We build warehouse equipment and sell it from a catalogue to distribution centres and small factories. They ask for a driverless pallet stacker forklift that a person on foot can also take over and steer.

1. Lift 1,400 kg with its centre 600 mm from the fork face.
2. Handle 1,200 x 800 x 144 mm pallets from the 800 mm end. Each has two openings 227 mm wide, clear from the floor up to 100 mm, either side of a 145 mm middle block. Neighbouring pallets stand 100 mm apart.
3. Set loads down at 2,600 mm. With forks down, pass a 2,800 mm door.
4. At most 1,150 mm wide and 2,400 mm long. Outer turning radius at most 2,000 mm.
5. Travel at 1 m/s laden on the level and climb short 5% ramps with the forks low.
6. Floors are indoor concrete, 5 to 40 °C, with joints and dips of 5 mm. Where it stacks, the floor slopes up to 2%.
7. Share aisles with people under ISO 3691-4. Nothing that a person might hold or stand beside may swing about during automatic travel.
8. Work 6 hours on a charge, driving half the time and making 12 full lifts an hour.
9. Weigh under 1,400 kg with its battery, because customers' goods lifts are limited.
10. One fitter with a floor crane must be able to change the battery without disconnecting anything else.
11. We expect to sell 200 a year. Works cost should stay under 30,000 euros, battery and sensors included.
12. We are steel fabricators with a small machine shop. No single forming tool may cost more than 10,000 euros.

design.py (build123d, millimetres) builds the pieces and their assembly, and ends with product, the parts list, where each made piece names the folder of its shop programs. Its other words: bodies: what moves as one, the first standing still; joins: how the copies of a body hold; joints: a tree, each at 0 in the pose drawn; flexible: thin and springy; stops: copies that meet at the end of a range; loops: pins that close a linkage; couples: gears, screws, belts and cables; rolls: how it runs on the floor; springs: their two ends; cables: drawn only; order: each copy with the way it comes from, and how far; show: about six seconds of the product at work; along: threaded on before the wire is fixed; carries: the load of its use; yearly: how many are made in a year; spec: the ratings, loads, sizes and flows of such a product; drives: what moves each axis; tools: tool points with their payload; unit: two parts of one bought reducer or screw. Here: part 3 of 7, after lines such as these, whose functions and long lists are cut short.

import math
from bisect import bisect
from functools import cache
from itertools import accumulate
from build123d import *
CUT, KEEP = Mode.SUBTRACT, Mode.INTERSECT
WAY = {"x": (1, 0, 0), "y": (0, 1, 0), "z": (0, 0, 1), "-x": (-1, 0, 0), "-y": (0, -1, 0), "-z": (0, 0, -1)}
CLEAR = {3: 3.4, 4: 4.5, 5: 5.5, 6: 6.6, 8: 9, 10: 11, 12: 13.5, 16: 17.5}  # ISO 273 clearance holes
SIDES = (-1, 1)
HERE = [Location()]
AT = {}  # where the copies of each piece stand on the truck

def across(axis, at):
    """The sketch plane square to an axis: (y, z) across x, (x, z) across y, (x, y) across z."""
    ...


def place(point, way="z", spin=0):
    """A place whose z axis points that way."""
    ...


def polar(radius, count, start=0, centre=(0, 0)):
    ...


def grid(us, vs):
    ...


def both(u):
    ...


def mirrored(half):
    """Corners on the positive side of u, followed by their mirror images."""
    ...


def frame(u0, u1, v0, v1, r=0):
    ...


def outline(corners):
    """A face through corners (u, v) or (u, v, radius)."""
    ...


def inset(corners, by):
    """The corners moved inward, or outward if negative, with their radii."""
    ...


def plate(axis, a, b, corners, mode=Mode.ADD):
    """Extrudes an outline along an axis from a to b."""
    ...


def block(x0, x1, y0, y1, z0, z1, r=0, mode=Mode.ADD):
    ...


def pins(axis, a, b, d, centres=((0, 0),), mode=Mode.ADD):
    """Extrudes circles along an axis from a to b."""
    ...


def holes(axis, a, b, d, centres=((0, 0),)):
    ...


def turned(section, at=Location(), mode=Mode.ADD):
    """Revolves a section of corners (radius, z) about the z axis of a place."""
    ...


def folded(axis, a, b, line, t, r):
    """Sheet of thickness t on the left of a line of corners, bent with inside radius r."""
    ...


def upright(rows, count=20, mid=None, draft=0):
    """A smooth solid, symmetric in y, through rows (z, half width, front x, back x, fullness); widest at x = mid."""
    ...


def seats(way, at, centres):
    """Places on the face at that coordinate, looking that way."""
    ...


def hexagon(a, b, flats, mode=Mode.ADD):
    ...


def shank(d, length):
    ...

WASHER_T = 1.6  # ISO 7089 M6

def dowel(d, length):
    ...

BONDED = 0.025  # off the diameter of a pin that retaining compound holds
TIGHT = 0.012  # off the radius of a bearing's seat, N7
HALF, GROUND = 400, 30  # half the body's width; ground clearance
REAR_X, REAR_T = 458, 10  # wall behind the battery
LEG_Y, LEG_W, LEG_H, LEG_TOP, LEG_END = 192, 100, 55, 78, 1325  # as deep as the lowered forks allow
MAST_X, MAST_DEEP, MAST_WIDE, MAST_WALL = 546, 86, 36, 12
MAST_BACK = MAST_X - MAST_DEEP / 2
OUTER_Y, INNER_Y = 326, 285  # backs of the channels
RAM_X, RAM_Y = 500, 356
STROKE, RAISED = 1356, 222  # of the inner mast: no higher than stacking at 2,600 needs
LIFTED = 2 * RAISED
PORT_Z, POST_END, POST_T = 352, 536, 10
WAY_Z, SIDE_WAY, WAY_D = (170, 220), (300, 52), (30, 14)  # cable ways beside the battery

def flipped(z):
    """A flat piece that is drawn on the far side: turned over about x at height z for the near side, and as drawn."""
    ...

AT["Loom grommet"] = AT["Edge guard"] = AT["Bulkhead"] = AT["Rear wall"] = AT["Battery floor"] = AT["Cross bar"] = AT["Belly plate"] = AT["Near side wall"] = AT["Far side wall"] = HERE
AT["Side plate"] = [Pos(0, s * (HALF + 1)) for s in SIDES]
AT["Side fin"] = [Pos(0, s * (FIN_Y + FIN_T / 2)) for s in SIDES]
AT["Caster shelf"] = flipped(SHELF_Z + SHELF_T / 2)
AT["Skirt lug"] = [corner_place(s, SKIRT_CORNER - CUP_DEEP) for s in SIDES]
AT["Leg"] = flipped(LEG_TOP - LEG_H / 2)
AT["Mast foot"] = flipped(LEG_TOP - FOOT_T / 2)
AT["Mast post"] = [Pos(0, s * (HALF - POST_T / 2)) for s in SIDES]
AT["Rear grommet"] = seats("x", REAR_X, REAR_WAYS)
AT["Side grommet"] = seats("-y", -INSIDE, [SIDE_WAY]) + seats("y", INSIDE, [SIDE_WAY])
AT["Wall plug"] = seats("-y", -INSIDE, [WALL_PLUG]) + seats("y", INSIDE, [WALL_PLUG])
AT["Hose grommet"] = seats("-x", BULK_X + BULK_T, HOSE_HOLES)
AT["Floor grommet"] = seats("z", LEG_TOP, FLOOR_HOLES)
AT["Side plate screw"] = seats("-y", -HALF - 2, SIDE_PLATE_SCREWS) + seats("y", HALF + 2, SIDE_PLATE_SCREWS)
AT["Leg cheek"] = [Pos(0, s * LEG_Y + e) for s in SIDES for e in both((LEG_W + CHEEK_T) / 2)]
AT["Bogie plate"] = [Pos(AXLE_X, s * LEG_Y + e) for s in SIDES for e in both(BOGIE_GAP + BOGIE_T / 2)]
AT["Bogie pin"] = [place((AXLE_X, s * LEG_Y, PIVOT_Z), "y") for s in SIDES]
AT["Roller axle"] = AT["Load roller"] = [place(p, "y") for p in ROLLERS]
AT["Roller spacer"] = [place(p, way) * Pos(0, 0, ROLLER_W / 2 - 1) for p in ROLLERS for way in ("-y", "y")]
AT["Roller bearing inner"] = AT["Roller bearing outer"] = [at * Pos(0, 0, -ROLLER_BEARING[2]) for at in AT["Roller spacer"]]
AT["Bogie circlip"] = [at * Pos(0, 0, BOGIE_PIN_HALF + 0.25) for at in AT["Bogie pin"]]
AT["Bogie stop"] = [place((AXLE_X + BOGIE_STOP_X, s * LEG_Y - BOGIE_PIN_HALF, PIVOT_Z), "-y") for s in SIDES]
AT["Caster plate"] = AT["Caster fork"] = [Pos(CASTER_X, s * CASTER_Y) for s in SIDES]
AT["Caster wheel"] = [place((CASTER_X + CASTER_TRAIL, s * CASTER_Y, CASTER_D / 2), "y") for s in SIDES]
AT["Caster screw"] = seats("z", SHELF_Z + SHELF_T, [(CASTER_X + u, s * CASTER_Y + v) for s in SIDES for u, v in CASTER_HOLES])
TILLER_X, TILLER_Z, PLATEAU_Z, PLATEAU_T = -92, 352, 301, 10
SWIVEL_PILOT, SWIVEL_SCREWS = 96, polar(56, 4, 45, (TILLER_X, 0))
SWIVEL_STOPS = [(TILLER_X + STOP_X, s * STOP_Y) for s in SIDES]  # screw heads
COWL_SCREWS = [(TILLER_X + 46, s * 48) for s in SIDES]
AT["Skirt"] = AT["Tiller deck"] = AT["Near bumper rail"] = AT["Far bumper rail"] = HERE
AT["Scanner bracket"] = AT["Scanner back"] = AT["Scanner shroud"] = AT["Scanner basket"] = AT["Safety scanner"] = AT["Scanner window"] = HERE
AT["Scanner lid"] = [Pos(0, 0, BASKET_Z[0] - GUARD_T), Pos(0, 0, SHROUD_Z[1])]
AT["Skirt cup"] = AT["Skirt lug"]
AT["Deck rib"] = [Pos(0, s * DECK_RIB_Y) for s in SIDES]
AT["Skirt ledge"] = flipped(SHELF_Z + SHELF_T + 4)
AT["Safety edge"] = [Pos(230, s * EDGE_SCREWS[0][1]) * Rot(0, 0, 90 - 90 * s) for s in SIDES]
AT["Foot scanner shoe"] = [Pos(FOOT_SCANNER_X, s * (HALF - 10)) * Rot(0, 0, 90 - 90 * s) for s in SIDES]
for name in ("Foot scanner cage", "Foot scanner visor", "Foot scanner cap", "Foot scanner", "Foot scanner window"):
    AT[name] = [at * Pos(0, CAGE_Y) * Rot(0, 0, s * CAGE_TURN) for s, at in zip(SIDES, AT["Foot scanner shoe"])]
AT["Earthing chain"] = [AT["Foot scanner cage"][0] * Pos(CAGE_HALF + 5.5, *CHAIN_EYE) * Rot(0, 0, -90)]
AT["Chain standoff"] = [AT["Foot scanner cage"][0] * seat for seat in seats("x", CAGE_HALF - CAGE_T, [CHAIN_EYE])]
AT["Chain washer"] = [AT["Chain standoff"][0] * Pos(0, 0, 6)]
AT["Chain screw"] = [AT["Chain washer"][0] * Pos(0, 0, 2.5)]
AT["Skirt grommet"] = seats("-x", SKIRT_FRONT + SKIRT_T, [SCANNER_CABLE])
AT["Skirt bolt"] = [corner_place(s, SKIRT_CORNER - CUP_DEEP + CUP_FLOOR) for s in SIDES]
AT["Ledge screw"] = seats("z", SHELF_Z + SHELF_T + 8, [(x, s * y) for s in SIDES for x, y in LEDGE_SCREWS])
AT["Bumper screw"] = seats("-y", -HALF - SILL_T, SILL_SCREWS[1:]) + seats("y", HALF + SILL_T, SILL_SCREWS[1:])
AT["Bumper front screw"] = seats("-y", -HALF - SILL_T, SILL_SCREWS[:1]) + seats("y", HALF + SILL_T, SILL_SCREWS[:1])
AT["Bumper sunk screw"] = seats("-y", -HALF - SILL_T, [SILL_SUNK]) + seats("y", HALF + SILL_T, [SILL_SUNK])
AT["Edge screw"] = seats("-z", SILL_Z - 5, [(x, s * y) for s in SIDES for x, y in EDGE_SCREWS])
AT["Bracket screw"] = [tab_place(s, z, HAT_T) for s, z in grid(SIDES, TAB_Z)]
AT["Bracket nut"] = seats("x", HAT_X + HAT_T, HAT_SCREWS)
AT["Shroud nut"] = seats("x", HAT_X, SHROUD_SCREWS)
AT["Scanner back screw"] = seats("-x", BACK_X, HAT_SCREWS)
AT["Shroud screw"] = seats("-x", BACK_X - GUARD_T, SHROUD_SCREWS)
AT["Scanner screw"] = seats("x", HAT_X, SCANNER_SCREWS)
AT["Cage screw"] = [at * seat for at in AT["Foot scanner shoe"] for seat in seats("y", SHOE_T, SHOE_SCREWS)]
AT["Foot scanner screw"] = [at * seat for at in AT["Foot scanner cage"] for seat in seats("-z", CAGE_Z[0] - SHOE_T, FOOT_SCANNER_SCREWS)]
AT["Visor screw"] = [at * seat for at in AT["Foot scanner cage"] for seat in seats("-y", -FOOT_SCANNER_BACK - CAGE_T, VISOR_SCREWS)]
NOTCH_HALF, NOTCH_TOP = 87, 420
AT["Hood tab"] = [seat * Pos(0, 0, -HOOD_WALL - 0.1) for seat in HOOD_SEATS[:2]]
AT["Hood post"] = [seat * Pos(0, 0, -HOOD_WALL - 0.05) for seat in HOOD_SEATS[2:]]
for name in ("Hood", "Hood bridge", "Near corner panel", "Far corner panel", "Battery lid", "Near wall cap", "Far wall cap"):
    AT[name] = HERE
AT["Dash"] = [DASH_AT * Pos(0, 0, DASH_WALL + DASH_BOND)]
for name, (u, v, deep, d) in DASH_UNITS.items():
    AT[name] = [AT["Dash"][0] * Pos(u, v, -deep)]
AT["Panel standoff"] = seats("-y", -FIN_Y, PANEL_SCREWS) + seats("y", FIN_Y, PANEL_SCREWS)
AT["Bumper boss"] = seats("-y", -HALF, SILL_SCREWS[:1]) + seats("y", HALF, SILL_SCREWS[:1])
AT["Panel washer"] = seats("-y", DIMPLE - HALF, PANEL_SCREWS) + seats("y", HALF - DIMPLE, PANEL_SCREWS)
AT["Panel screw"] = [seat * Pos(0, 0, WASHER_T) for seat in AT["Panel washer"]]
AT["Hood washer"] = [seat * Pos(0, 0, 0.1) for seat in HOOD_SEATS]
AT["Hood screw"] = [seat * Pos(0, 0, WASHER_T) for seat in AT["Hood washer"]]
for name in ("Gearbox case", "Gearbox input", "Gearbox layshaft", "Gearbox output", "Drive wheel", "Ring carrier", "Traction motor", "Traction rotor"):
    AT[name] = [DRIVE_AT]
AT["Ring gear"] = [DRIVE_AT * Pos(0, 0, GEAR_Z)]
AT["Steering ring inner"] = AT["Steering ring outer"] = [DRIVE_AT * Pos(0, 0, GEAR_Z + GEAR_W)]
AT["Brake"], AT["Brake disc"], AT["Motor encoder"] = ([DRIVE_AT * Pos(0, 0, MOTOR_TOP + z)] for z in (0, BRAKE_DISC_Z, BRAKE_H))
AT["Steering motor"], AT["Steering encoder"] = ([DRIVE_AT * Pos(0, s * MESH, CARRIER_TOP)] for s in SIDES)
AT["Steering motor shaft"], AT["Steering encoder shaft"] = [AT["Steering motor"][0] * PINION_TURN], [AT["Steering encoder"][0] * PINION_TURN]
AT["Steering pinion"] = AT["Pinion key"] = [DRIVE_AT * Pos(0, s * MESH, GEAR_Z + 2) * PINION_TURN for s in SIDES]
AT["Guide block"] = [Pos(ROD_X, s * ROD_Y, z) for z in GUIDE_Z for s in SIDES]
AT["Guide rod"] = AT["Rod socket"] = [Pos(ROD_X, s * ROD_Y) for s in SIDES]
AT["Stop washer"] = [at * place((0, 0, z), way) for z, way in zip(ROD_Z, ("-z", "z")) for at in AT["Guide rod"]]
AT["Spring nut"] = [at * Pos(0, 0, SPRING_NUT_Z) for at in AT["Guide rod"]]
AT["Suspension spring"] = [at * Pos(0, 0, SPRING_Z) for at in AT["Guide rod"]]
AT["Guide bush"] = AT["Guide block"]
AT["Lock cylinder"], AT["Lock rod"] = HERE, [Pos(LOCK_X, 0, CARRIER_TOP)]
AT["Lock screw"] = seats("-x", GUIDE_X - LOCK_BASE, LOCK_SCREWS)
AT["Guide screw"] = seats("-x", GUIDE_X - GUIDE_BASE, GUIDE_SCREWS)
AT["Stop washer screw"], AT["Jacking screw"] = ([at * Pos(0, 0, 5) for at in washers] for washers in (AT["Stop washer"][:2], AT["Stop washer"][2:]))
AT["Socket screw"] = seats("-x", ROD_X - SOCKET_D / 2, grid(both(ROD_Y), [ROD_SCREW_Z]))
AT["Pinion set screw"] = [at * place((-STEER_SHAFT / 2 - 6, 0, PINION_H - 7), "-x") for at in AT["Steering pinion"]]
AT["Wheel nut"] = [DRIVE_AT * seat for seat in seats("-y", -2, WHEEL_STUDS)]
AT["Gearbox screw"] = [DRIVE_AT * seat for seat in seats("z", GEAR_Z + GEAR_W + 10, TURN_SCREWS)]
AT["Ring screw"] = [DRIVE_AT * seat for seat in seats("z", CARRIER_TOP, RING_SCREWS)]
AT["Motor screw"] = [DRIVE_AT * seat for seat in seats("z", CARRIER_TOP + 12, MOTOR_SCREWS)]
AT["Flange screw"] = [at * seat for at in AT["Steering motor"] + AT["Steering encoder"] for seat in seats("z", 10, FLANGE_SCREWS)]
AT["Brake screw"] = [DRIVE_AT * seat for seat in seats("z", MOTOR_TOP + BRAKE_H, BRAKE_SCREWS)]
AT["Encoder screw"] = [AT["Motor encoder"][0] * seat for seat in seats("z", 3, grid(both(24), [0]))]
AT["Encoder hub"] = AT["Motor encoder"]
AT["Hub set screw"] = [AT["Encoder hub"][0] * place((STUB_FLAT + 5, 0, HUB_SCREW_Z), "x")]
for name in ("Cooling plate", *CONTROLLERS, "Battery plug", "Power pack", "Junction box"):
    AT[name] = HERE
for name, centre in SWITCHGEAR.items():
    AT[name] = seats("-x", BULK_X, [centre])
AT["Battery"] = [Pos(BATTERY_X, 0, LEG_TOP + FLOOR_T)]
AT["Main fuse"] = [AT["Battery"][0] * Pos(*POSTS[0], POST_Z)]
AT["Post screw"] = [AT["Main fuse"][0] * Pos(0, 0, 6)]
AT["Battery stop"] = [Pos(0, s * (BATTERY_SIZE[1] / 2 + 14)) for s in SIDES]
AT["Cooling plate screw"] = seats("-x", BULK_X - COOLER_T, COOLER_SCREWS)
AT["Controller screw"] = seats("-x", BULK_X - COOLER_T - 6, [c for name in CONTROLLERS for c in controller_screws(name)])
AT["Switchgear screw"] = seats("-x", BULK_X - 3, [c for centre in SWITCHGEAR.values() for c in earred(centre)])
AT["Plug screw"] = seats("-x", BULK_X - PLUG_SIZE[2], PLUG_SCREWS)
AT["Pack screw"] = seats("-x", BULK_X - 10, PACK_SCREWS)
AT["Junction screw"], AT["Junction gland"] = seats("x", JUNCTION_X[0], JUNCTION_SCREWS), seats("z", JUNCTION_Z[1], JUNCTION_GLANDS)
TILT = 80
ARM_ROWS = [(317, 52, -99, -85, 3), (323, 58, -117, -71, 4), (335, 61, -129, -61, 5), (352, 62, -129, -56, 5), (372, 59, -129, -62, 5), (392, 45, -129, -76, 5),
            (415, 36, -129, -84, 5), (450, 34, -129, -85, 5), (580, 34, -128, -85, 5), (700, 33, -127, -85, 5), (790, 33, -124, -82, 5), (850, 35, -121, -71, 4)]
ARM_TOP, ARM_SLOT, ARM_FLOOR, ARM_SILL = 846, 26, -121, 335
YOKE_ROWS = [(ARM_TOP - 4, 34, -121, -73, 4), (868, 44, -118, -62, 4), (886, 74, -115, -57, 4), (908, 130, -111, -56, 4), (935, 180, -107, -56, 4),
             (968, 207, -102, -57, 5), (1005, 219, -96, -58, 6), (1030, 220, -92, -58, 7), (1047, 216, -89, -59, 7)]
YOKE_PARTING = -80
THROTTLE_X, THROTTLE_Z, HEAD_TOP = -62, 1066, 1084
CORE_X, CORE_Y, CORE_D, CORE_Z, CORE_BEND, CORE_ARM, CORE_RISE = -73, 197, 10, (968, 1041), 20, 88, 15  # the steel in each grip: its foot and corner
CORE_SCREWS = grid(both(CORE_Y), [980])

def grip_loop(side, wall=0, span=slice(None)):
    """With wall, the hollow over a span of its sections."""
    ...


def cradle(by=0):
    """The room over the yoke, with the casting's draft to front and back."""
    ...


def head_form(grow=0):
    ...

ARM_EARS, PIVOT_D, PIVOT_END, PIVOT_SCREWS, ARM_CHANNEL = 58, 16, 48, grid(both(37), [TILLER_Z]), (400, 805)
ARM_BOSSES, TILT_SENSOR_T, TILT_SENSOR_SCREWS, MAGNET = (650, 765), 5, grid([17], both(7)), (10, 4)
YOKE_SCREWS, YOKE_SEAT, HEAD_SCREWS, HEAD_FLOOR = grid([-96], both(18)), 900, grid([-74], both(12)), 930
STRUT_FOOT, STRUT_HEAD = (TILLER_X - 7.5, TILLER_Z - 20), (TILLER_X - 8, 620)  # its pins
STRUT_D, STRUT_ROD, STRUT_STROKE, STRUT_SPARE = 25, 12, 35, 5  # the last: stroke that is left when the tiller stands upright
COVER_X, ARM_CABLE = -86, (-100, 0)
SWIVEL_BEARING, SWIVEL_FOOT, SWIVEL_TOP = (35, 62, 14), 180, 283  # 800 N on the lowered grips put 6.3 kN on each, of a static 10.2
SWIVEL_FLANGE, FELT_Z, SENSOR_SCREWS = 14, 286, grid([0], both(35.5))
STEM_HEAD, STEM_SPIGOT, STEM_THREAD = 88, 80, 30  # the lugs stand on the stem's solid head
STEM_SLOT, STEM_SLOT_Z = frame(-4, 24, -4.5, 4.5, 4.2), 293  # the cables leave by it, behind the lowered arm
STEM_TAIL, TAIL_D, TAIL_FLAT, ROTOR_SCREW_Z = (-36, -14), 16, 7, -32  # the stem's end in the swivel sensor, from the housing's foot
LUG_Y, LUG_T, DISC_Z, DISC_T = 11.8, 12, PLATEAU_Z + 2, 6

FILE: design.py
def make_swivel_housing():
    under, seat, wide, pilot, room = PLATEAU_Z - PLATEAU_T, SWIVEL_BEARING[1] / 2 - TIGHT, SWIVEL_BEARING[2], SWIVEL_PILOT / 2, STEM_HEAD / 2 + 1
    with BuildPart() as part:
        turned([(seat + 0.5, SWIVEL_FOOT), (39.5, SWIVEL_FOOT), (40, SWIVEL_FOOT + 0.5), (40, under - SWIVEL_FLANGE), (64, under - SWIVEL_FLANGE), (64, under), (pilot, under),
                (pilot, PLATEAU_Z - 0.5), (pilot - 0.5, PLATEAU_Z), (room, PLATEAU_Z), (room, FELT_Z), (seat + 0.5, FELT_Z), (seat + 0.5, SWIVEL_TOP + 1), (seat, SWIVEL_TOP),
                (seat, SWIVEL_TOP - wide), (28, SWIVEL_TOP - wide), (28, SWIVEL_FOOT + wide), (seat, SWIVEL_FOOT + wide), (seat, SWIVEL_FOOT + 0.5)])
        holes("z", under - SWIVEL_FLANGE, under, CLEAR[8], [(x - TILLER_X, y) for x, y in SWIVEL_SCREWS])
        holes("z", SWIVEL_FOOT, SWIVEL_FOOT + 8, 3, SENSOR_SCREWS)
    return part.part


def stem_section():
    (end, shoulder), tail, top, seat = (SWIVEL_FOOT + z for z in STEM_TAIL), TAIL_D / 2, DISC_Z + DISC_T, SWIVEL_BEARING[0] / 2 + 0.005
    nut, head, spigot = STEM_THREAD / 2, STEM_HEAD / 2, STEM_SPIGOT / 2
    return [(5, end), (tail - 0.7, end), (tail, end + 0.7), (tail, shoulder), (nut - 1, shoulder), (nut, shoulder + 1), (nut, SWIVEL_FOOT - 2.5), (nut - 1.2, SWIVEL_FOOT - 2.5),
            (nut - 1.2, SWIVEL_FOOT + 0.5), (seat - 0.5, SWIVEL_FOOT + 0.5), (seat, SWIVEL_FOOT + 1), (seat, SWIVEL_TOP), (21, SWIVEL_TOP), (21, FELT_Z + 2), (head, FELT_Z + 2), (head, DISC_Z),
            (spigot, DISC_Z), (spigot, top), (5, top)]

def make_tiller_stem():
    end, shoulder = (SWIVEL_FOOT + z for z in STEM_TAIL)
    with BuildPart() as part:
        turned(stem_section())
        block(TAIL_FLAT, TAIL_D, -TAIL_D, TAIL_D, end, shoulder - 1, mode=CUT)
        plate("z", STEM_SLOT_Z, DISC_Z + DISC_T, STEM_SLOT, CUT)
    return part.part


def make_tiller_disc():
    face = ("z", DISC_Z, DISC_Z + DISC_T)
    with BuildPart() as part:
        pins(*face, 102)
        plate(*face, frame(44, 60, -8, 8, 2))  # meets the swivel stops
        holes(*face, STEM_SPIGOT + 0.2)
    return part.part


def make_tiller_lug():
    """About the tilt pin: its nose stops the arm upright and its neck stops it lowered."""
    foot, floor, tilt = DISC_Z + DISC_T - TILLER_Z, ARM_FLOOR - TILLER_X, math.radians(TILT)
    neck = lambda z: ((TILLER_Z - ARM_SILL + z * math.cos(tilt)) / math.sin(tilt), z)
    with BuildPart() as part:
        plate("y", -LUG_T / 2, LUG_T / 2, [neck(foot), (43, foot), (34, 14, 20), (-16, 44, 4), (floor, 44), (floor, 34), (-28, 28), (-28, -28, 28), neck(-28)])
        holes("y", -LUG_T, LUG_T, PIVOT_D + 2)
        holes("y", -LUG_T, LUG_T, 8, [(STRUT_FOOT[0] - TILLER_X, STRUT_FOOT[1] - TILLER_Z)])
        holes("y", -LUG_T, LUG_T, CLEAR[3], TILT_SENSOR_SCREWS)
    return part.part


def drafted_ends(parting, low, high):
    """Trims a casting's two ends so that they draw from the sand."""
    plate("y", -250, 250, [(parting, low), (parting + 60, low + 2), (parting + 60, high - 2), (parting, high), (parting - 60, high - 2), (parting - 60, low + 2)], KEEP)


@cache
def arm_outside():
    with BuildPart() as part:
        add(upright(ARM_ROWS, 36, TILLER_X, 2))
        drafted_ends(TILLER_X, ARM_ROWS[0][0] + 0.3, ARM_TOP + 3.5)
    return part.part


def arm_core():
    """The channel that is open to the back, and the fork with stock on its faces."""
    low, high = ARM_CHANNEL
    with BuildPart() as part:
        floor = Plane((ARM_FLOOR + 0.5, 0, low), x_dir=(0, 1, 0), z_dir=(1, 0, -0.011))
        loft([floor * outline(frame(-22, 22, 0, high - low - 2, 8)), across("x", -50) * outline(frame(-25, 25, low - 2.5, high + 0.5, 10))], ruled=True)
        loft([across("x", x) * outline(frame(-half, half, 310, 420, 9)) for x, half in ((ARM_FLOOR + 3, 21), (-50, 23.5))], ruled=True)
        loft([across("x", x) * outline(frame(-half, half, 305, ARM_SILL, 2)) for x, half in ((-135, ARM_SLOT + 0.3), (ARM_FLOOR + 4, ARM_SLOT))], ruled=True)
        for z in ARM_BOSSES:
            turned([(0, -34), (8.5, -34), (7, 0), (0, 0)], place((COVER_X, 0, z), "x"), CUT)
    return part.part


def make_tiller_arm():
    with BuildPart() as part:
        add(arm_outside())
        add(arm_core(), mode=CUT)
        block(-140, -50, -70, 70, ARM_TOP, 860, mode=CUT)
        plate("x", ARM_FLOOR, -50, frame(-ARM_SLOT, ARM_SLOT, 290, 425, 9), CUT)
        for s in SIDES:
            block(-140, -50, *sorted((s * ARM_EARS, s * 70)), 300, 420, mode=CUT)
        holes("y", -70, 70, PIVOT_D, [(TILLER_X, TILLER_Z)])
        holes("x", TILLER_X, -50, 6, PIVOT_SCREWS)
        holes("y", -28, 40, 8, [STRUT_HEAD])
        holes("x", COVER_X - 12, COVER_X, 5, grid([0], ARM_BOSSES))
        holes("z", ARM_TOP - 20, ARM_TOP, 8, YOKE_SCREWS)
        holes("z", ARM_CHANNEL[1] - 4, ARM_TOP, 10, [ARM_CABLE])
    return part.part


def make_arm_cover():
    with BuildPart() as part:
        plate("x", COVER_X, COVER_X + 1.5, frame(-22, 22, 428, 800, 9))
        holes("x", COVER_X, COVER_X + 1.5, CLEAR[5], grid([0], ARM_BOSSES))
    return part.part


def make_tilt_bush():
    bore = PIVOT_D / 2 + 0.04
    with BuildPart() as part:
        turned([(bore, -LUG_T), (9, -LUG_T), (9, 0), (13, 0), (13, 2), (bore, 2)])
    return part.part


PIN_START = LUG_Y + 1  # the tilt sensor's air gap


def make_tilt_pin():
    """One on each side, so that the gas spring passes between them; M8 draws it out."""
    fit = PIVOT_D / 2 - 0.01
    with BuildPart() as part:
        turned([(0, PIN_START), (fit - 1, PIN_START), (fit, PIN_START + 1), (fit, PIVOT_END - 1), (fit - 1, PIVOT_END), (0, PIVOT_END)])
        holes("z", PIVOT_END - 14, PIVOT_END, 8)
        holes("z", PIN_START, PIN_START + MAGNET[1], MAGNET[0] + 0.1)
    return part.part


PIVOT_DOME = [(35, 0), (35, 1.5), (34.8, 8, 5), (18, 13, 60), (0, 13.5)]


def make_pivot_cap():
    with BuildPart() as part:
        turned([(6, -8), (7.7, -8), (7.9, -2.9), (7.9, 0), (8.8, 0), (9, 10.8), (32.2, 6.2, 2.5), (32.5, 0), *PIVOT_DOME, (0, 11), (5.7, 11)])
    return part.part


STRUT_L = math.dist(STRUT_FOOT, STRUT_HEAD)


def make_gas_spring():
    mouth, body, bore = STRUT_L - 115, STRUT_D / 2, STRUT_ROD / 2 + 0.05
    with BuildPart() as part:
        turned([(bore, mouth), (body, mouth), (body, STRUT_L - 14), (4, STRUT_L - 12), (4, STRUT_L), (0, STRUT_L), (0, mouth + 70), (bore, mouth + 70)])
        pins("y", -22, 22, 14, [(0, STRUT_L)])
        holes("y", -22, 22, 8.05, [(0, STRUT_L)])
    return part.part


def make_gas_spring_rod():
    with BuildPart() as part:
        pins("z", 0, STRUT_L - 75, STRUT_ROD)
        pins("y", 0.2 - LUG_Y, LUG_Y - 0.2, 13)
        holes("y", -LUG_Y, LUG_Y, 8.05)
    return part.part


def make_strut_head_pin():
    with BuildPart() as part:
        add(dowel(8 - BONDED, 60))
        holes("z", 52, 60, 5)
    return part.part


def make_tilt_sensor():
    """On the near lug, facing the magnet in the tilt pin: the hand may drive only between the upright and the lowered braking zone."""
    with BuildPart() as part:
        plate("y", 0, TILT_SENSOR_T, frame(-10, 22, -11, 11, 3))
        holes("y", 0, TILT_SENSOR_T, 3, TILT_SENSOR_SCREWS)
    return part.part


def make_swivel_sensor():
    with BuildPart() as part:
        turned([(12.1, -28), (27, -28), (27, -4), (40, -4), (40, 0), (24, 0), (24, -16), (12.1, -16)])
        holes("z", -25.2, -18.8, 30.2)
        holes("z", -4, 0, CLEAR[3], SENSOR_SCREWS)
    return part.part


def make_swivel_rotor():
    """The sensor's hollow shaft: the stem's flat turns it, and a set screw takes up the play."""
    with BuildPart() as part:
        pins("z", STEM_TAIL[0], -16, 24)
        pins("z", -25, -19, 30)
        holes("z", STEM_TAIL[0], -16, TAIL_D + 0.04)
        block(TAIL_FLAT + 0.05, 9, -5, 5, STEM_TAIL[0], -16)
        holes("x", 0, 12, 4, [(0, ROTOR_SCREW_Z)])
    return part.part


def make_pivot_cowl():
    with BuildPart() as part:
        turned([(76.5, PLATEAU_Z), (79, PLATEAU_Z), (79, NOTCH_TOP - 2, 28), (50, NOTCH_TOP - 2), (50, NOTCH_TOP - 4.5), (76.5, NOTCH_TOP - 4.5, 25.5)], Pos(TILLER_X, 0))
        turned(frame(61, 78, PLATEAU_Z, PLATEAU_Z + 3), Pos(TILLER_X, 0))
        block(-200, TILLER_X + 30, -90, 90, 290, 430, mode=CUT)
        holes("z", PLATEAU_Z, PLATEAU_Z + 3, CLEAR[4], COWL_SCREWS)
        holes("z", PLATEAU_Z + 60, NOTCH_TOP, 9, COWL_SCREWS)  # for the driver
    return part.part


def yoke_casting():
    with BuildPart() as part:
        add(upright(YOKE_ROWS, 22, YOKE_PARTING, 2))
        add(cradle(), mode=CUT)
        drafted_ends(YOKE_PARTING, ARM_TOP - 3.5, 1060)
    return part.part


def make_tiller_yoke():
    with BuildPart() as part:
        add(yoke_casting())
        block(-140, -50, -70, 70, ARM_TOP - 10, ARM_TOP, mode=CUT)
        holes("z", ARM_TOP, YOKE_SEAT, CLEAR[8], YOKE_SCREWS)
        holes("z", YOKE_SEAT, HEAD_FLOOR + 5, 15, YOKE_SCREWS)
        holes("z", YOKE_SEAT, HEAD_FLOOR, 6, HEAD_SCREWS)
        holes("z", ARM_TOP, HEAD_FLOOR, 10, [ARM_CABLE])
        holes("z", *CORE_Z, CORE_D + 0.1, grid([CORE_X], both(CORE_Y)))
        holes("x", CORE_X, -50, 5, CORE_SCREWS)
    return part.part


def core_point(along, under=0):
    """So far from the core's corner along its arm, and so far under its axis: (y, z)."""
    rise = math.radians(CORE_RISE)
    return -along * math.cos(rise) - under * math.sin(rise), CORE_Z[1] + along * math.sin(rise) - under * math.cos(rise)


def make_grip_core():
    with BuildPart() as part:
        with BuildLine(Plane.YZ):
            FilletPolyline((0, CORE_Z[0]), core_point(0), core_point(CORE_ARM), radius=CORE_BEND)
        with BuildSketch(Plane.XY.offset(CORE_Z[0])):
            Circle(CORE_D / 2)
        sweep()
    return part.part


def grip(side):
    """Its core slides in along the hand bar, through a slot that the yoke covers."""
    room = CORE_D / 2 + 0.1
    corner = core_point(room * math.tan(math.radians(90 - CORE_RISE) / 2), room)
    slot = [(-room, CORE_Z[0]), (*corner, CORE_BEND - room), core_point(20, room), core_point(20), core_point(-30), (30, CORE_Z[0])]
    mouth, tip = (Vector(CORE_X, side * (CORE_Y + y), z) for y, z in (core_point(-30), core_point(CORE_ARM + 0.5)))
    with BuildPart() as part:
        add(grip_loop(side))
        add(cradle(0.05), mode=KEEP)
        add(head_form(0.2), mode=CUT)
        for span in (slice(2, 8), slice(17, None)):  # solid round its core
            add(grip_loop(side, 2.5, span), mode=CUT)
        plate("x", CORE_X - room - 0.1, CORE_X + room + 0.1, [(side * (CORE_Y + y), *rest) for y, *rest in slot], CUT)
        turned(frame(0, room, 0, (tip - mouth).length), Location(Plane(mouth, z_dir=tip - mouth)), CUT)
    return part.part


def make_near_grip():
    return grip(-1)


def make_far_grip():
    return grip(1)


HEAD_SPLIT, HEAD_WALL = 998, 2.5
HEAD_BOARD_X, HEAD_BOARD, HEAD_BOARD_Z = -84, (55, 46), 1023
HEAD_BOARD_SCREWS = [(s * 24, HEAD_BOARD_Z + s * 19) for s in SIDES]
THROTTLE_SCREWS, HEAD_COVER_SCREWS = grid(both(25), [THROTTLE_Z - 10]), grid(both(32), [1022])
HORN_BUTTON = (0, 1024)  # between a lift and lower rocker for each thumb
ROCKERS, ROCKER_X, BELLY_X, BELLY_PEGS = grid(both(16), HORN_BUTTON[1:]), -39, -80, grid([-86], both(25))


@cache
def head_shell():
    with BuildPart() as part:
        add(head_form())
        add(cradle(), mode=KEEP)
        room = head_form(-HEAD_WALL) & Solid.make_box(100, 140, HEAD_TOP - 4 - HEAD_FLOOR, Plane((-130, -70, HEAD_FLOOR))) & cradle(HEAD_WALL)
        add(room, mode=CUT)
        holes("y", -50, 50, 8.4, [(THROTTLE_X, THROTTLE_Z)])
    return part.part


def make_tiller_head():
    with BuildPart() as part:
        add(head_shell())
        block(THROTTLE_X, -30, -54, 54, HEAD_SPLIT, 1090, mode=CUT)
        pins("x", -98.2, HEAD_BOARD_X, 7, HEAD_BOARD_SCREWS[1:])
        pins("x", -101.5, HEAD_BOARD_X, 7, HEAD_BOARD_SCREWS[:1])
        pins("x", -97, THROTTLE_X - 14, 7, THROTTLE_SCREWS)
        pins("x", -98.5, THROTTLE_X, 8, HEAD_COVER_SCREWS)
        for x, centres in ((HEAD_BOARD_X, HEAD_BOARD_SCREWS), (THROTTLE_X - 14, THROTTLE_SCREWS), (THROTTLE_X, HEAD_COVER_SCREWS)):
            holes("x", x - 11, x, 2.3, centres)
        holes("z", ARM_TOP, HEAD_FLOOR, CLEAR[6], HEAD_SCREWS)
        holes("z", ARM_TOP, HEAD_FLOOR, 10, [ARM_CABLE])
        holes("z", HEAD_TOP - 5, HEAD_TOP, 11, HEAD_SCREWS)  # for the screws and their driver
        holes("z", HEAD_TOP - 5, HEAD_TOP, 12, [(BELLY_X, 0)])
        holes("z", HEAD_TOP - 5, HEAD_TOP, 5.2, BELLY_PEGS)
        shield = mirrored([(16, 990, 10), (30, 1030, 3), (38, 1035), (38, 1060)])
        add(extrude(across("x", -112) * (outline(shield) - outline(inset(shield, 1))), 30, dir=WAY["x"], mode=Mode.PRIVATE) - head_form(-0.7), mode=CUT)  # seam of the front panel
    return part.part


def make_head_cover():
    with BuildPart() as part:
        add(head_shell())
        block(THROTTLE_X, -30, -54, 54, HEAD_SPLIT + 0.3, 1090, mode=KEEP)
        plate("y", -38, 38, [(THROTTLE_X + 1, HEAD_TOP - 2), (-44, HEAD_TOP - 2), (-44, 1103, 2), (-36, 1104, 1), (-36, 1111, 2), (THROTTLE_X + 1, 1119, 2)])  # lip behind the belly button
        block(THROTTLE_X + 3.5, -46.5, -34, 34, HEAD_TOP - 5, 1110, 2, CUT)
        pins("x", THROTTLE_X, -44.5, 9, HEAD_COVER_SCREWS)
        plate("x", ROCKER_X - 6, ROCKER_X, frame(-27, 27, 1009, 1039, 4))
        plate("x", ROCKER_X - 8, ROCKER_X - 2, frame(-24, 24, 1012, 1036, 2), CUT)
        holes("x", ROCKER_X - 3, ROCKER_X, 12.2, [HORN_BUTTON])
        for y, z in ROCKERS:
            plate("x", ROCKER_X - 3, ROCKER_X, frame(y - 6.45, y + 6.45, z - 9.6, z + 9.6), CUT)
        holes("x", THROTTLE_X, -30, 3.2, HEAD_COVER_SCREWS)
        holes("x", THROTTLE_X + 3, -30, 6.2, HEAD_COVER_SCREWS)
    return part.part


def make_rocker():
    with BuildPart() as part:
        block(-10.5, 10.5, -7.5, 7.5, 0, 2)
        plate("y", -5, 5, [(-8, 2), (8, 2), (8, 5), (0, 3.5), (-8, 5)])
        plate("y", -3, 3, mirrored([(10.1, -2.05), (9.4, -7)]))  # snap wings
        block(-9.5, 9.5, -6.35, 6.35, -11, 0)
        block(-3.9, 3.9, -2.4, 2.4, -17, -11)
    return part.part


def make_horn_button():
    with BuildPart() as part:
        turned([(0, 5), (5, 4.5, 1), (5, 2), (7.5, 2, 1), (7.5, 0), (6, 0), (6, -14), (0, -14)])
        plate("y", -1.5, 1.5, mirrored([(6.5, -2.05), (5.5, -6)]))  # snap wings
    return part.part


def make_throttle_sensor():
    with BuildPart() as part:
        plate("y", -18, 18, frame(-14, 14, -13, 13, 3))
        plate("x", -14, -11, frame(-29, 29, -14, -6, 3))
        holes("y", -18, 18, 8.1)
        holes("y", -5, 5, 16.2)
        holes("x", -14, -11, 3.2, grid(both(25), [-10]))
    return part.part


def make_throttle_shaft():
    with BuildPart() as part:
        pins("y", -74, 74, 8)
        pins("y", -4.9, 4.9, 16)
        for s in SIDES:
            block(-4, 4, *sorted((s * 48, s * 74)), 3, 4, mode=CUT)
    return part.part


WING_ROWS = [(45, 29, 38), (52, 28.4, 37.4), (62, 25.5, 33.5), (72, 20.5, 25.5), (79, 18, 19.8), (85, 16.2, 16.8)]  # y, half depth, half height
WING_LEDGE, WING_WALL = [(45, 35, 2), (66, 33, 1.6), (80, 11, 1.4)], 2.5  # y, reach, half thickness


def wing_rings(wall):
    return [across("y", y - wall * (y == WING_ROWS[-1][0])) * Face(Wire([Edge.make_ellipse(high - wall, deep - wall)])).rotate(Axis.Z, 90) for y, deep, high in WING_ROWS]


def wing_form():
    with BuildPart() as part:
        loft(wing_rings(0))
        loft([across("y", y) * outline(frame(-reach, reach, -12 - half, -12 + half, 1.2)) for y, reach, half in WING_LEDGE], ruled=True)  # thumb ledges
    return part.part


def make_throttle_wing():
    with BuildPart() as part:
        add(wing_form())
        loft(wing_rings(WING_WALL), mode=CUT)
        turned([(0, 48.5), (6, 48.5), (6.5, 83), (0, 83)], place((0, 0, 0), "y"))
        loft([across("y", y) * (Face(Wire.make_circle(r)) - outline(frame(-5, 5, r - 1, 5))) for y, r in ((65, 4.15), (74, 4.05))], mode=CUT)  # for the shaft and its flat
        turned([(0, 48.5), (4.4, 48.5), (4.15, 65), (2.9, 65), (2.4, 82), (0, 82)], place((0, 0, 0), "y"), CUT)
    return part.part


def make_belly_switch():
    with BuildPart() as part:
        turned([(0, -4), (6, -4), (6, 0), (9, 0), (9, 20), (4.05, 20), (4.05, 17), (6, 17), (6, 9), (0, 9)])
        for s in SIDES:
            plate("x", -1.5, 1.5, [(s * 4.5, -4), (s * 5.7, -4), (s * 5.7, -4.05), (s * 6.5, -4.05), (s * 5.5, -7), (s * 4.5, -7)])
    return part.part


def make_belly_plunger():
    with BuildPart() as part:
        turned([(0, 13), (5.95, 13), (5.95, 17), (4, 17), (4, 36), (0, 36)])
    return part.part


BELLY_PLAN, BELLY_Z, BELLY_CROWN, BELLY_R = frame(-101, THROTTLE_X, -43, 43, 14), (HEAD_TOP + 4.5, 1100), (BELLY_X, 1134), 70


def belly_form(wall=0):
    """The button over its waist; with wall, all its hollow."""
    with BuildPart() as part:
        loft([across("z", z) * outline(inset(BELLY_PLAN, wall + 0.03 * (z - BELLY_Z[1]))) for z in (BELLY_Z[0] if wall else BELLY_Z[1], 1140)], ruled=True)
        pins("y", -50, 50, 2 * (BELLY_R - wall), [(BELLY_CROWN[0], BELLY_CROWN[1] - BELLY_R)], KEEP)
        fillet(max(part.faces(), key=lambda face: face.center().Z).edges(), 12 - wall)
    return part.part


def make_belly_button():
    with BuildPart() as part:
        add(belly_form())
        loft([across("z", z) * outline(inset(BELLY_PLAN, by)) for z, by in zip(BELLY_Z, (1.1, 0.9))], ruled=True)
        add(belly_form(3), mode=CUT)
        turned([(4.17, 26), (5.6, 26), (5.9, 47.5), (0, 47.5), (0, 47), (3.1, 47), (3.3, 36), (4.05, 36)], Pos(BELLY_X, 0, HEAD_TOP))
        for x, y in BELLY_PEGS:
            turned([(0, -4), (2, -4), (2.5, 47.5), (0, 47.5)], Pos(x, y, HEAD_TOP))  # keep it from turning
    return part.part


def make_tiller_board():
    with BuildPart() as part:
        block(-HEAD_BOARD[0] / 2, HEAD_BOARD[0] / 2, -HEAD_BOARD[1] / 2, HEAD_BOARD[1] / 2, 0, 1.6)
        holes("z", 0, 1.6, 3.2, [(y, z - HEAD_BOARD_Z) for y, z in HEAD_BOARD_SCREWS])
    return part.part


SWIVEL_AT = Pos(TILLER_X, 0, 0)
for name in ("Tiller arm", "Arm cover", "Tiller yoke", "Near grip", "Far grip", "Tiller head", "Head cover", "Belly button", "Pivot cowl"):
    AT[name] = HERE
AT["Swivel housing"] = AT["Tiller stem"] = AT["Tiller disc"] = [SWIVEL_AT]
AT["Swivel sensor"] = AT["Swivel rotor"] = [SWIVEL_AT * Pos(0, 0, SWIVEL_FOOT)]
AT["Rotor set screw"] = [AT["Swivel rotor"][0] * place((TAIL_FLAT + 5, 0, ROTOR_SCREW_Z), "x")]
AT["Tilt sensor"], AT["Tilt magnet"] = [Pos(TILLER_X, -LUG_Y, TILLER_Z)], [place((TILLER_X, -PIN_START, TILLER_Z), "-y")]
AT["Grip core"] = [Pos(CORE_X, s * CORE_Y) * Rot(0, 0, 90 - 90 * s) for s in SIDES]
AT["Core screw"] = seats("x", CORE_X + CORE_D / 2 + 6, CORE_SCREWS)
AT["Tiller lug"] = [Pos(TILLER_X, s * (LUG_Y + LUG_T / 2), TILLER_Z) for s in SIDES]
AT["Tilt pin"] = [place((TILLER_X, 0, TILLER_Z), way) for way in ("-y", "y")]
AT["Pivot cap"] = [place((TILLER_X, s * ARM_EARS, TILLER_Z), way) for s, way in zip(SIDES, ("-y", "y"))]
STRUT_WAY = Vector(STRUT_HEAD[0] - STRUT_FOOT[0], 0, STRUT_HEAD[1] - STRUT_FOOT[1]).normalized()
AT["Gas spring"] = AT["Gas spring rod"] = [Location(Plane((STRUT_FOOT[0], 0, STRUT_FOOT[1]), x_dir=(STRUT_WAY.Z, 0, -STRUT_WAY.X), z_dir=STRUT_WAY))]
AT["Throttle sensor"] = AT["Throttle shaft"] = [Pos(THROTTLE_X, 0, THROTTLE_Z)]
AT["Throttle wing"] = [AT["Throttle shaft"][0] * Rot(0, 0, 90 - 90 * s) for s in SIDES]
AT["Belly switch"] = AT["Belly plunger"] = [Pos(BELLY_X, 0, HEAD_TOP)]
AT["Rocker"], AT["Horn button"] = seats("x", ROCKER_X, ROCKERS), seats("x", ROCKER_X, [HORN_BUTTON])
AT["Tiller board"] = [Location(Plane.YZ.offset(HEAD_BOARD_X)) * Pos(0, HEAD_BOARD_Z)]
AT["Swivel bearing inner"] = AT["Swivel bearing outer"] = [SWIVEL_AT * Pos(0, 0, z) for z in (SWIVEL_FOOT, SWIVEL_TOP - SWIVEL_BEARING[2])]
AT["Stem nut"] = [SWIVEL_AT * place((0, 0, SWIVEL_FOOT), "-z")]
AT["Tilt bush"] = [at * place((0, s * LUG_T / 2, 0), way) for at, s, way in zip(AT["Tiller lug"], SIDES, ("-y", "y"))]
AT["Strut foot pin"] = [place((STRUT_FOOT[0], -22.5, STRUT_FOOT[1]), "y")]
AT["Tilt pin screw"] = seats("x", TILLER_X + PIVOT_D / 2 + 20, PIVOT_SCREWS)
AT["Tilt sensor screw"] = [AT["Tilt sensor"][0] * seat for seat in seats("-y", -LUG_T, TILT_SENSOR_SCREWS)]
AT["Strut head pin"] = [place((STRUT_HEAD[0], -28, STRUT_HEAD[1]), "y")]
AT["Swivel stop"] = seats("z", PLATEAU_Z, SWIVEL_STOPS)
AT["Friction ring"] = [SWIVEL_AT * Pos(0, 0, FELT_Z)]
AT["Swivel screw"] = seats("-z", PLATEAU_Z - PLATEAU_T - SWIVEL_FLANGE, SWIVEL_SCREWS)
AT["Swivel sensor screw"] = [SWIVEL_AT * seat for seat in seats("-z", SWIVEL_FOOT - 4, SENSOR_SCREWS)]
AT["Cowl screw"] = seats("z", PLATEAU_Z + 3, COWL_SCREWS)
AT["Arm cover screw"] = seats("x", COVER_X + 1.5, grid([0], ARM_BOSSES))
AT["Yoke screw"] = seats("z", YOKE_SEAT, YOKE_SCREWS)
AT["Head screw"] = seats("z", HEAD_FLOOR + WASHER_T, HEAD_SCREWS)
AT["Head washer"] = seats("z", HEAD_FLOOR, HEAD_SCREWS)
AT["Head tapping screw"] = seats("x", HEAD_BOARD_X + 1.6, HEAD_BOARD_SCREWS) + seats("x", THROTTLE_X - 11, THROTTLE_SCREWS) + seats("x", THROTTLE_X + 3, HEAD_COVER_SCREWS)


# ---------------------------------------------------------------- mast: the inner mast is drawn lowered and stands RAISED

OUTER_TOP, INNER_FOOT, INNER_TOP, BRIDGE_T = 2240, 84, 2270, 25
MAST_ROLLER_Z, CARRIAGE_ROLLER_Z = (145, 800), (150, 700)  # so far apart that no roller carries over 9 kN
UPRIGHT_RIB, HEAD_RIB = 30, (20, 80)
ROLLER_STUD, ROLLER_STUD_PITCH, MAST_ROLLER_D = 24, 1.5, 61.6
TIE_Z = 600  # the bridge that anchors the chains
RAIL_X, RAIL_Y, RAIL_W = REAR_X + REAR_T, 308, 30

RAIL_WAY_D, RAIL_WAYS = 20, grid([(RAIL_X + MAST_BACK) / 2], WAY_Z)  # for leads, low down where the rail lies on the neutral axis
CHAIN_X, CHAIN_Y, CHAIN_W, CHAIN_H, CHAIN_PITCH = 490, 230, 21, 15, 15.875
PULLEY_X, PULLEY_Z, PULLEY_R, PULLEY_OUT = 535, INNER_TOP - 80, 45, 18  # the last: from the lug to the pulley's middle
TRACK_Y, TRACK_W, TRACK_H = -75, 40, 13  # cable chain
GUARD_Z, GUARD_CLIPS = (836, 1275), grid(both(RAIL_Y), (859, 1027, 1195))
BOX_SCREWS, TOP_BRIDGE_Z = grid([-RAIL_Y], (1320, 1536)), (OUTER_TOP - 120, OUTER_TOP)
LIDAR_MOUNT = grid(both(35), (OUTER_TOP - 95, OUTER_TOP - 25))
WIRE_X, WIRE_Y, WIRE_EARS, WIRE_OUT = 492, (10, 150), 49, 96  # draw wires to the inner mast and to the carriage
WIRE_SCREWS = [(WIRE_X, y + e) for y in WIRE_Y for e in both(WIRE_EARS)]
SPARE_HOLES, BRIDGE_WAYS = (845, 916, 941, 999, 1012), [(CHAIN_X, TRACK_Y), (CHAIN_X - 6, sum(WIRE_Y) / 2)]  # in the rails; for the leads of carriage and height encoders
FOOT_BRIDGE_W, FOOT_BRIDGE_SCREWS = 45, grid((MAST_X - 12, MAST_X + 12), [INNER_FOOT + BRIDGE_T / 2])
TRACK_LUG_Y, PULLEY_PLATE_T, LUG_SCREW_X = TRACK_Y + TRACK_W / 2 + 6, 20, both(30)
LUG_SCREWS = [(PULLEY_X + e, y) for y in (-CHAIN_Y, CHAIN_Y, TRACK_LUG_Y - PULLEY_OUT) for e in LUG_SCREW_X]
INNER_AT, CARRIAGE_AT = Pos(0, 0, RAISED), Pos(0, 0, LIFTED)


def channel(z0, z1):
    """Rolled mast channel 86 x 36 x 12 with its back on y = 0."""
    block(-MAST_DEEP / 2, MAST_DEEP / 2, 0, MAST_WIDE, z0, z1)
    block(MAST_WALL - MAST_DEEP / 2, MAST_DEEP / 2 - MAST_WALL, MAST_WALL, MAST_WIDE, z0, z1, mode=CUT)


def facing(back):
    return [Pos(MAST_X, s * back) * Rot(0, 0, 90 + 90 * s) for s in SIDES]


def make_outer_upright():
    with BuildPart() as part:
        channel(LEG_TOP, OUTER_TOP)
    return part.part


def make_inner_upright():
    with BuildPart() as part:
        channel(INNER_FOOT, INNER_TOP)
        holes("y", 0, MAST_WALL, ROLLER_STUD, grid([0], MAST_ROLLER_Z))
        holes("y", 0, MAST_WALL, CLEAR[10], [(x - MAST_X, z) for x, z in FOOT_BRIDGE_SCREWS])
    return part.part


def make_upright_rib():
    """Welded along the inner upright's front flange; it makes it 2.4 times as stiff."""
    with BuildPart() as part:
        block(0, UPRIGHT_RIB, -UPRIGHT_RIB / 2, UPRIGHT_RIB / 2, INNER_FOOT, INNER_TOP)
    return part.part


def make_mast_rail():
    """One bar from the leg to the mast's top, welded along the upright and the rear wall, the weld's end ground to a radius: 76 MPa at a rated lift."""
    with BuildPart() as part:
        block(RAIL_X, MAST_BACK, -RAIL_W / 2, RAIL_W / 2, LEG_TOP, OUTER_TOP)
        holes("y", -RAIL_W, RAIL_W, RAIL_WAY_D, RAIL_WAYS)
        holes("x", RAIL_X, MAST_BACK, 5, [(0, z) for y, z in GUARD_CLIPS if y > 0] + grid([0], SPARE_HOLES))
        holes("x", RAIL_X, MAST_BACK, 8, [(0, z) for y, z in BOX_SCREWS])
    return part.part


def make_anchor_bridge():
    face = ("z", TIE_Z, TIE_Z + BRIDGE_T)
    end = RAIL_Y - RAIL_W / 2  # it lies between the rails
    with BuildPart() as part:
        plate(*face, [(x, y) for y, x in mirrored([(end, RAIL_X), (end, 500), (248, 500), (244, 506)])])
        holes(*face, CLEAR[16], grid([CHAIN_X], both(CHAIN_Y)) + BRIDGE_WAYS)
        holes(*face, 6, [(CHAIN_X - 13, TRACK_Y + e) for e in both(12)])
        holes(*face, 5, WIRE_SCREWS)
    return part.part


def make_mast_stay():
    """Ties an outer upright to the post beside it, past the cylinder."""
    clear = BARREL_D / 2 + 3
    with BuildPart() as part:
        plate("z", -BRIDGE_T / 2, BRIDGE_T / 2, [(RAM_X + clear, OUTER_Y), (MAST_X + MAST_DEEP / 2, OUTER_Y), (MAST_X + MAST_DEEP / 2, OUTER_Y + 14), (POST_END, HALF - POST_T),
                                                 (RAM_X + 10, HALF - POST_T), (RAM_X + 10, RAM_Y + clear), (RAM_X + clear, RAM_Y + 12)])
    return part.part


def make_top_bridge():
    with BuildPart() as part:
        plate("x", RAIL_X - 12, RAIL_X, frame(-OUTER_Y + 10, OUTER_Y - 10, *TOP_BRIDGE_Z, 8))
        holes("x", RAIL_X - 12, RAIL_X, 8, LIDAR_MOUNT)
    return part.part


def make_inner_foot_bridge():
    end = INNER_Y - MAST_WALL
    with BuildPart() as part:
        block(MAST_X - FOOT_BRIDGE_W / 2, MAST_X + FOOT_BRIDGE_W / 2, -end, end, INNER_FOOT, INNER_FOOT + BRIDGE_T)
        for s in SIDES:
            holes("y", s * end, s * (end - 24), 10, FOOT_BRIDGE_SCREWS)
    return part.part


def make_head_bridge():
    face = ("z", INNER_TOP, INNER_TOP + BRIDGE_T)
    with BuildPart() as part:
        plate(*face, [(475, -384, 15), (545, -384, 15), (625, -300, 15), (625, 300, 15), (545, 384, 15), (475, 384, 15)])
        holes(*face, CLEAR[12], grid([RAM_X], both(RAM_Y)) + LUG_SCREWS)
        holes(*face, 6, [(WIRE_X, WIRE_Y[0])])
    return part.part


def make_head_rib():
    """Stands on the head bridge and carries the pulleys' load out to the rods."""
    thick, high = HEAD_RIB
    with BuildPart() as part:
        plate("x", -thick / 2, thick / 2, mirrored([(RAM_Y + 18, 0), (RAM_Y + 18, 20), (CHAIN_Y, high, 60)]))
    return part.part


LUG_HIGH = INNER_TOP - PULLEY_PLATE_T - PULLEY_Z
PULLEY_BEARING = (30, 62, 24)
PULLEY_SEAT = PULLEY_BEARING[1] / 2 - TIGHT


def make_pulley_lug():
    with BuildPart() as part:
        plate("z", -PULLEY_PLATE_T, 0, [(-34, -34, 24), (34, -34, 24), (42, LUG_HIGH), (-42, LUG_HIGH)])
        holes("z", -PULLEY_PLATE_T, 0, PULLEY_BEARING[0] + 0.2)
    return part.part


def make_pulley_foot():
    """Its screws stand over the pulley's middle, so that the chain doesn't pry them."""
    face = ("y", LUG_HIGH, LUG_HIGH + PULLEY_PLATE_T)
    with BuildPart() as part:
        plate(*face, frame(-50, 50, -PULLEY_PLATE_T - 8, PULLEY_OUT + 17, 6))
        holes(*face, 12, grid(LUG_SCREW_X, [PULLEY_OUT]))
    return part.part


def make_pulley_pin():
    with BuildPart() as part:
        turned([(0, -PULLEY_PLATE_T), (13, -PULLEY_PLATE_T), (15, 2 - PULLEY_PLATE_T), (15, 0), (18.5, 0), (18.5, 6), (15.005, 6), (15.005, 30.1), (14.3, 30.1), (14.3, 31.7),
                (15.005, 31.7), (15.005, 33.5), (14, 34.5), (0, 34.5)])  # groove for DIN 471 30
    return part.part


def pulley(tread, wide):
    """A flanged pulley whose bearing seat runs from z = 6, its middle at z = 18."""
    rim, half = tread + 11, wide / 2
    with BuildPart() as part:
        turned([(28, 2), (rim, 2), (rim, 16.5 - half), (tread, 17.5 - half), (tread, 18.5 + half), (rim, 19.5 + half), (rim, 34), (31.5, 34), (PULLEY_SEAT, 33.5), (PULLEY_SEAT, 6), (28, 6)])
    return part.part


def make_chain_pulley():
    return pulley(PULLEY_R - CHAIN_H / 2, CHAIN_W + 1)


def make_track_pulley():
    tread, rim = PULLEY_R - TRACK_H / 2, PULLEY_R + 4
    with BuildPart() as part:
        turned([(28, 2), (rim, 2), (rim, 5), (tread, 5), (tread, TRACK_W + 7), (rim, TRACK_W + 7), (rim, TRACK_W + 10), (31.5, TRACK_W + 10), (PULLEY_SEAT, TRACK_W + 9.5), (PULLEY_SEAT, 6), (28, 6)])
    return part.part


def make_mast_roller_stud():
    with BuildPart() as part:
        turned([(0, -MAST_WALL), (11, -MAST_WALL), (12, 1 - MAST_WALL), (12, 0), (20, 0), (20, 6.9), (15, 6.9), (15, 27.1), (18, 27.1), (18, 28), (8, 28.8), (0, 28.8)])
        hexagon(20, 30, 10, CUT)
    return part.part


def make_mast_roller():
    with BuildPart() as part:
        turned([(15.05, 7), (MAST_ROLLER_D / 2, 7, 2), (MAST_ROLLER_D / 2, 27, 2), (15.05, 27)])
    return part.part


STANDING_TOP = PULLEY_Z - 40
ANCHOR_L, ANCHOR_NUT_H, ANCHOR_RISE = 65, 14.8, 85  # the mast's anchors stand so far over their bridge: 70 of take-up, 2% of the chain


def chain_anchor(length):
    """Anchor bolt M16 with its clevis above z = 0."""
    turned([(0, 0), (8, 0), (8, 1 - length), (7, -length), (0, -length)])
    block(-9, 9, -12, 12, 0, 36, 3)


def make_lift_chain():
    # the run that stands; what passes over the pulley and hangs is drawn as a cable
    count = int((STANDING_TOP - TIE_Z - BRIDGE_T - ANCHOR_RISE - 30) / CHAIN_PITCH / 2)
    with BuildPart() as part:
        chain_anchor(ANCHOR_L + ANCHOR_RISE)
        links = [outline(frame(-CHAIN_H / 2, CHAIN_H / 2, z - 7.4, z + CHAIN_PITCH + 7.4, 7.2)) for z in (30 + 2 * CHAIN_PITCH * k for k in range(count))]
        extrude([across("y", -CHAIN_W / 2) * link for link in links], CHAIN_W, dir=WAY["y"])
        block(-6, 6, -6.5, 6.5, 30, 30 + 2 * CHAIN_PITCH * count)
    return part.part


def make_chain_anchor():
    with BuildPart() as part:
        chain_anchor(ANCHOR_L)
    return part.part


def make_cable_track():
    # the run that stands; what passes over the pulley and hangs is drawn as a cable
    high = STANDING_TOP - TIE_Z - BRIDGE_T
    notches = [c for z in range(30, high - 5, 20) for c in ((-TRACK_H / 2, z - 1), (1.2 - TRACK_H / 2, z), (-TRACK_H / 2, z + 1))]
    with BuildPart() as part:
        plate("y", -TRACK_W / 2, TRACK_W / 2, [(-20, 0), (-20, 4), (-TRACK_H / 2, 4), *notches, (-TRACK_H / 2, high), (TRACK_H / 2, high), (TRACK_H / 2, 0)])
        block(-4, 4.5, -16, 16, 0, high, mode=CUT)
        holes("z", 0, 4, CLEAR[6], grid([-13], both(12)))
    return part.part


def make_height_encoder():
    with BuildPart() as part:
        block(-18, 14, *both(WIRE_EARS + 7), 0, 4, 5)
        plate("x", -18, 14, [(-40, 4), (40, 4), (40, WIRE_OUT - 12, 20), (-40, WIRE_OUT - 12, 20)])
        pins("z", WIRE_OUT - 12, WIRE_OUT, 12)
        holes("z", 0, 4, CLEAR[5], grid([0], both(WIRE_EARS)))
    return part.part


EYE_DROP = 28


def make_wire_eye():
    with BuildPart() as part:
        turned([(0, 5), (7, 5), (8.5, 0), *shank(6, 12)])
        turned(frame(8, 14, -3, 3, 2.5), place((0, 0, EYE_DROP - 11), "x"))
    return part.part


def make_mast_guard():
    with BuildPart() as part:
        plate("x", RAIL_X - 4, RAIL_X, frame(-RAIL_Y - 11, RAIL_Y + 11, *GUARD_Z, 6))
        holes("x", RAIL_X - 4, RAIL_X, CLEAR[6], GUARD_CLIPS)
    return part.part


def make_guard_clip():
    with BuildPart() as part:
        plate("z", 0, 2, frame(-9, 9, -11, 11, 2))
        holes("z", 0, 2, CLEAR[5])
    return part.part


LIDAR_Z, LIDAR_X, LIDAR_T = OUTER_TOP + 90, 385, 5
LIDAR_SCREWS = polar(40, 4, 45, (LIDAR_X, 0))


def make_lidar_post():
    with BuildPart() as part:
        folded("y", -55, 55, [(RAIL_X - 12, TOP_BRIDGE_Z[0] + 5), (RAIL_X - 12, LIDAR_Z), (LIDAR_X - 55, LIDAR_Z)], LIDAR_T, 5)
        holes("x", 440, 460, CLEAR[8], LIDAR_MOUNT)
        holes("z", LIDAR_Z - LIDAR_T, LIDAR_Z, CLEAR[6], LIDAR_SCREWS)
    return part.part


def make_navigation_lidar():
    with BuildPart() as part:
        turned([(0, 0), (57, 0, 3), (57, 90, 4), (44, 96), (48, 145), (52, 145), (52, 160, 5), (0, 160)], Pos(LIDAR_X, 0, LIDAR_Z))
        holes("z", LIDAR_Z, LIDAR_Z + 12, 6, LIDAR_SCREWS)
    return part.part


PULLEYS = [INNER_AT * place((PULLEY_X, s * (CHAIN_Y - PULLEY_OUT), PULLEY_Z), way, 90 + 90 * s) for s, way in zip(SIDES, ("-y", "y"))]
PULLEYS.append(INNER_AT * place((PULLEY_X, TRACK_LUG_Y, PULLEY_Z), "-y"))
AT["Outer upright"], AT["Inner upright"] = facing(OUTER_Y), [INNER_AT * at for at in facing(INNER_Y)]
AT["Mast stay"] = [Pos(0, 0, TIE_Z + BRIDGE_T / 2) * at for at in flipped(0)]
AT["Mast rail"] = [Pos(0, s * RAIL_Y) for s in SIDES]
AT["Rail grommet"] = seats("-y", RAIL_W / 2 - RAIL_Y, RAIL_WAYS[:1]) + seats("y", RAIL_Y - RAIL_W / 2, RAIL_WAYS)
AT["Anchor bridge"] = AT["Top bridge"] = AT["Mast guard"] = AT["Lidar post"] = AT["Navigation lidar"] = HERE
AT["Inner foot bridge"] = AT["Head bridge"] = [INNER_AT]
AT["Upright rib"] = [INNER_AT * Pos(MAST_X + MAST_DEEP / 2, s * (INNER_Y - MAST_WIDE / 2)) for s in SIDES]
AT["Head rib"] = [INNER_AT * Pos(PULLEY_X, 0, INNER_TOP + BRIDGE_T)]
AT["Pulley lug"] = AT["Pulley foot"] = AT["Pulley pin"] = PULLEYS
AT["Chain pulley"], AT["Track pulley"] = PULLEYS[:2], PULLEYS[2:]
AT["Pulley bearing inner"] = AT["Pulley bearing outer"] = [at * Pos(0, 0, 6) for at in PULLEYS]
AT["Pulley circlip"] = [at * Pos(0, 0, 30.15) for at in PULLEYS]
AT["Lug screw"] = [INNER_AT * seat for seat in seats("z", INNER_TOP + BRIDGE_T, LUG_SCREWS)]
AT["Foot bridge screw"] = [INNER_AT * seat for seat in seats("-y", -INNER_Y, FOOT_BRIDGE_SCREWS) + seats("y", INNER_Y, FOOT_BRIDGE_SCREWS)]
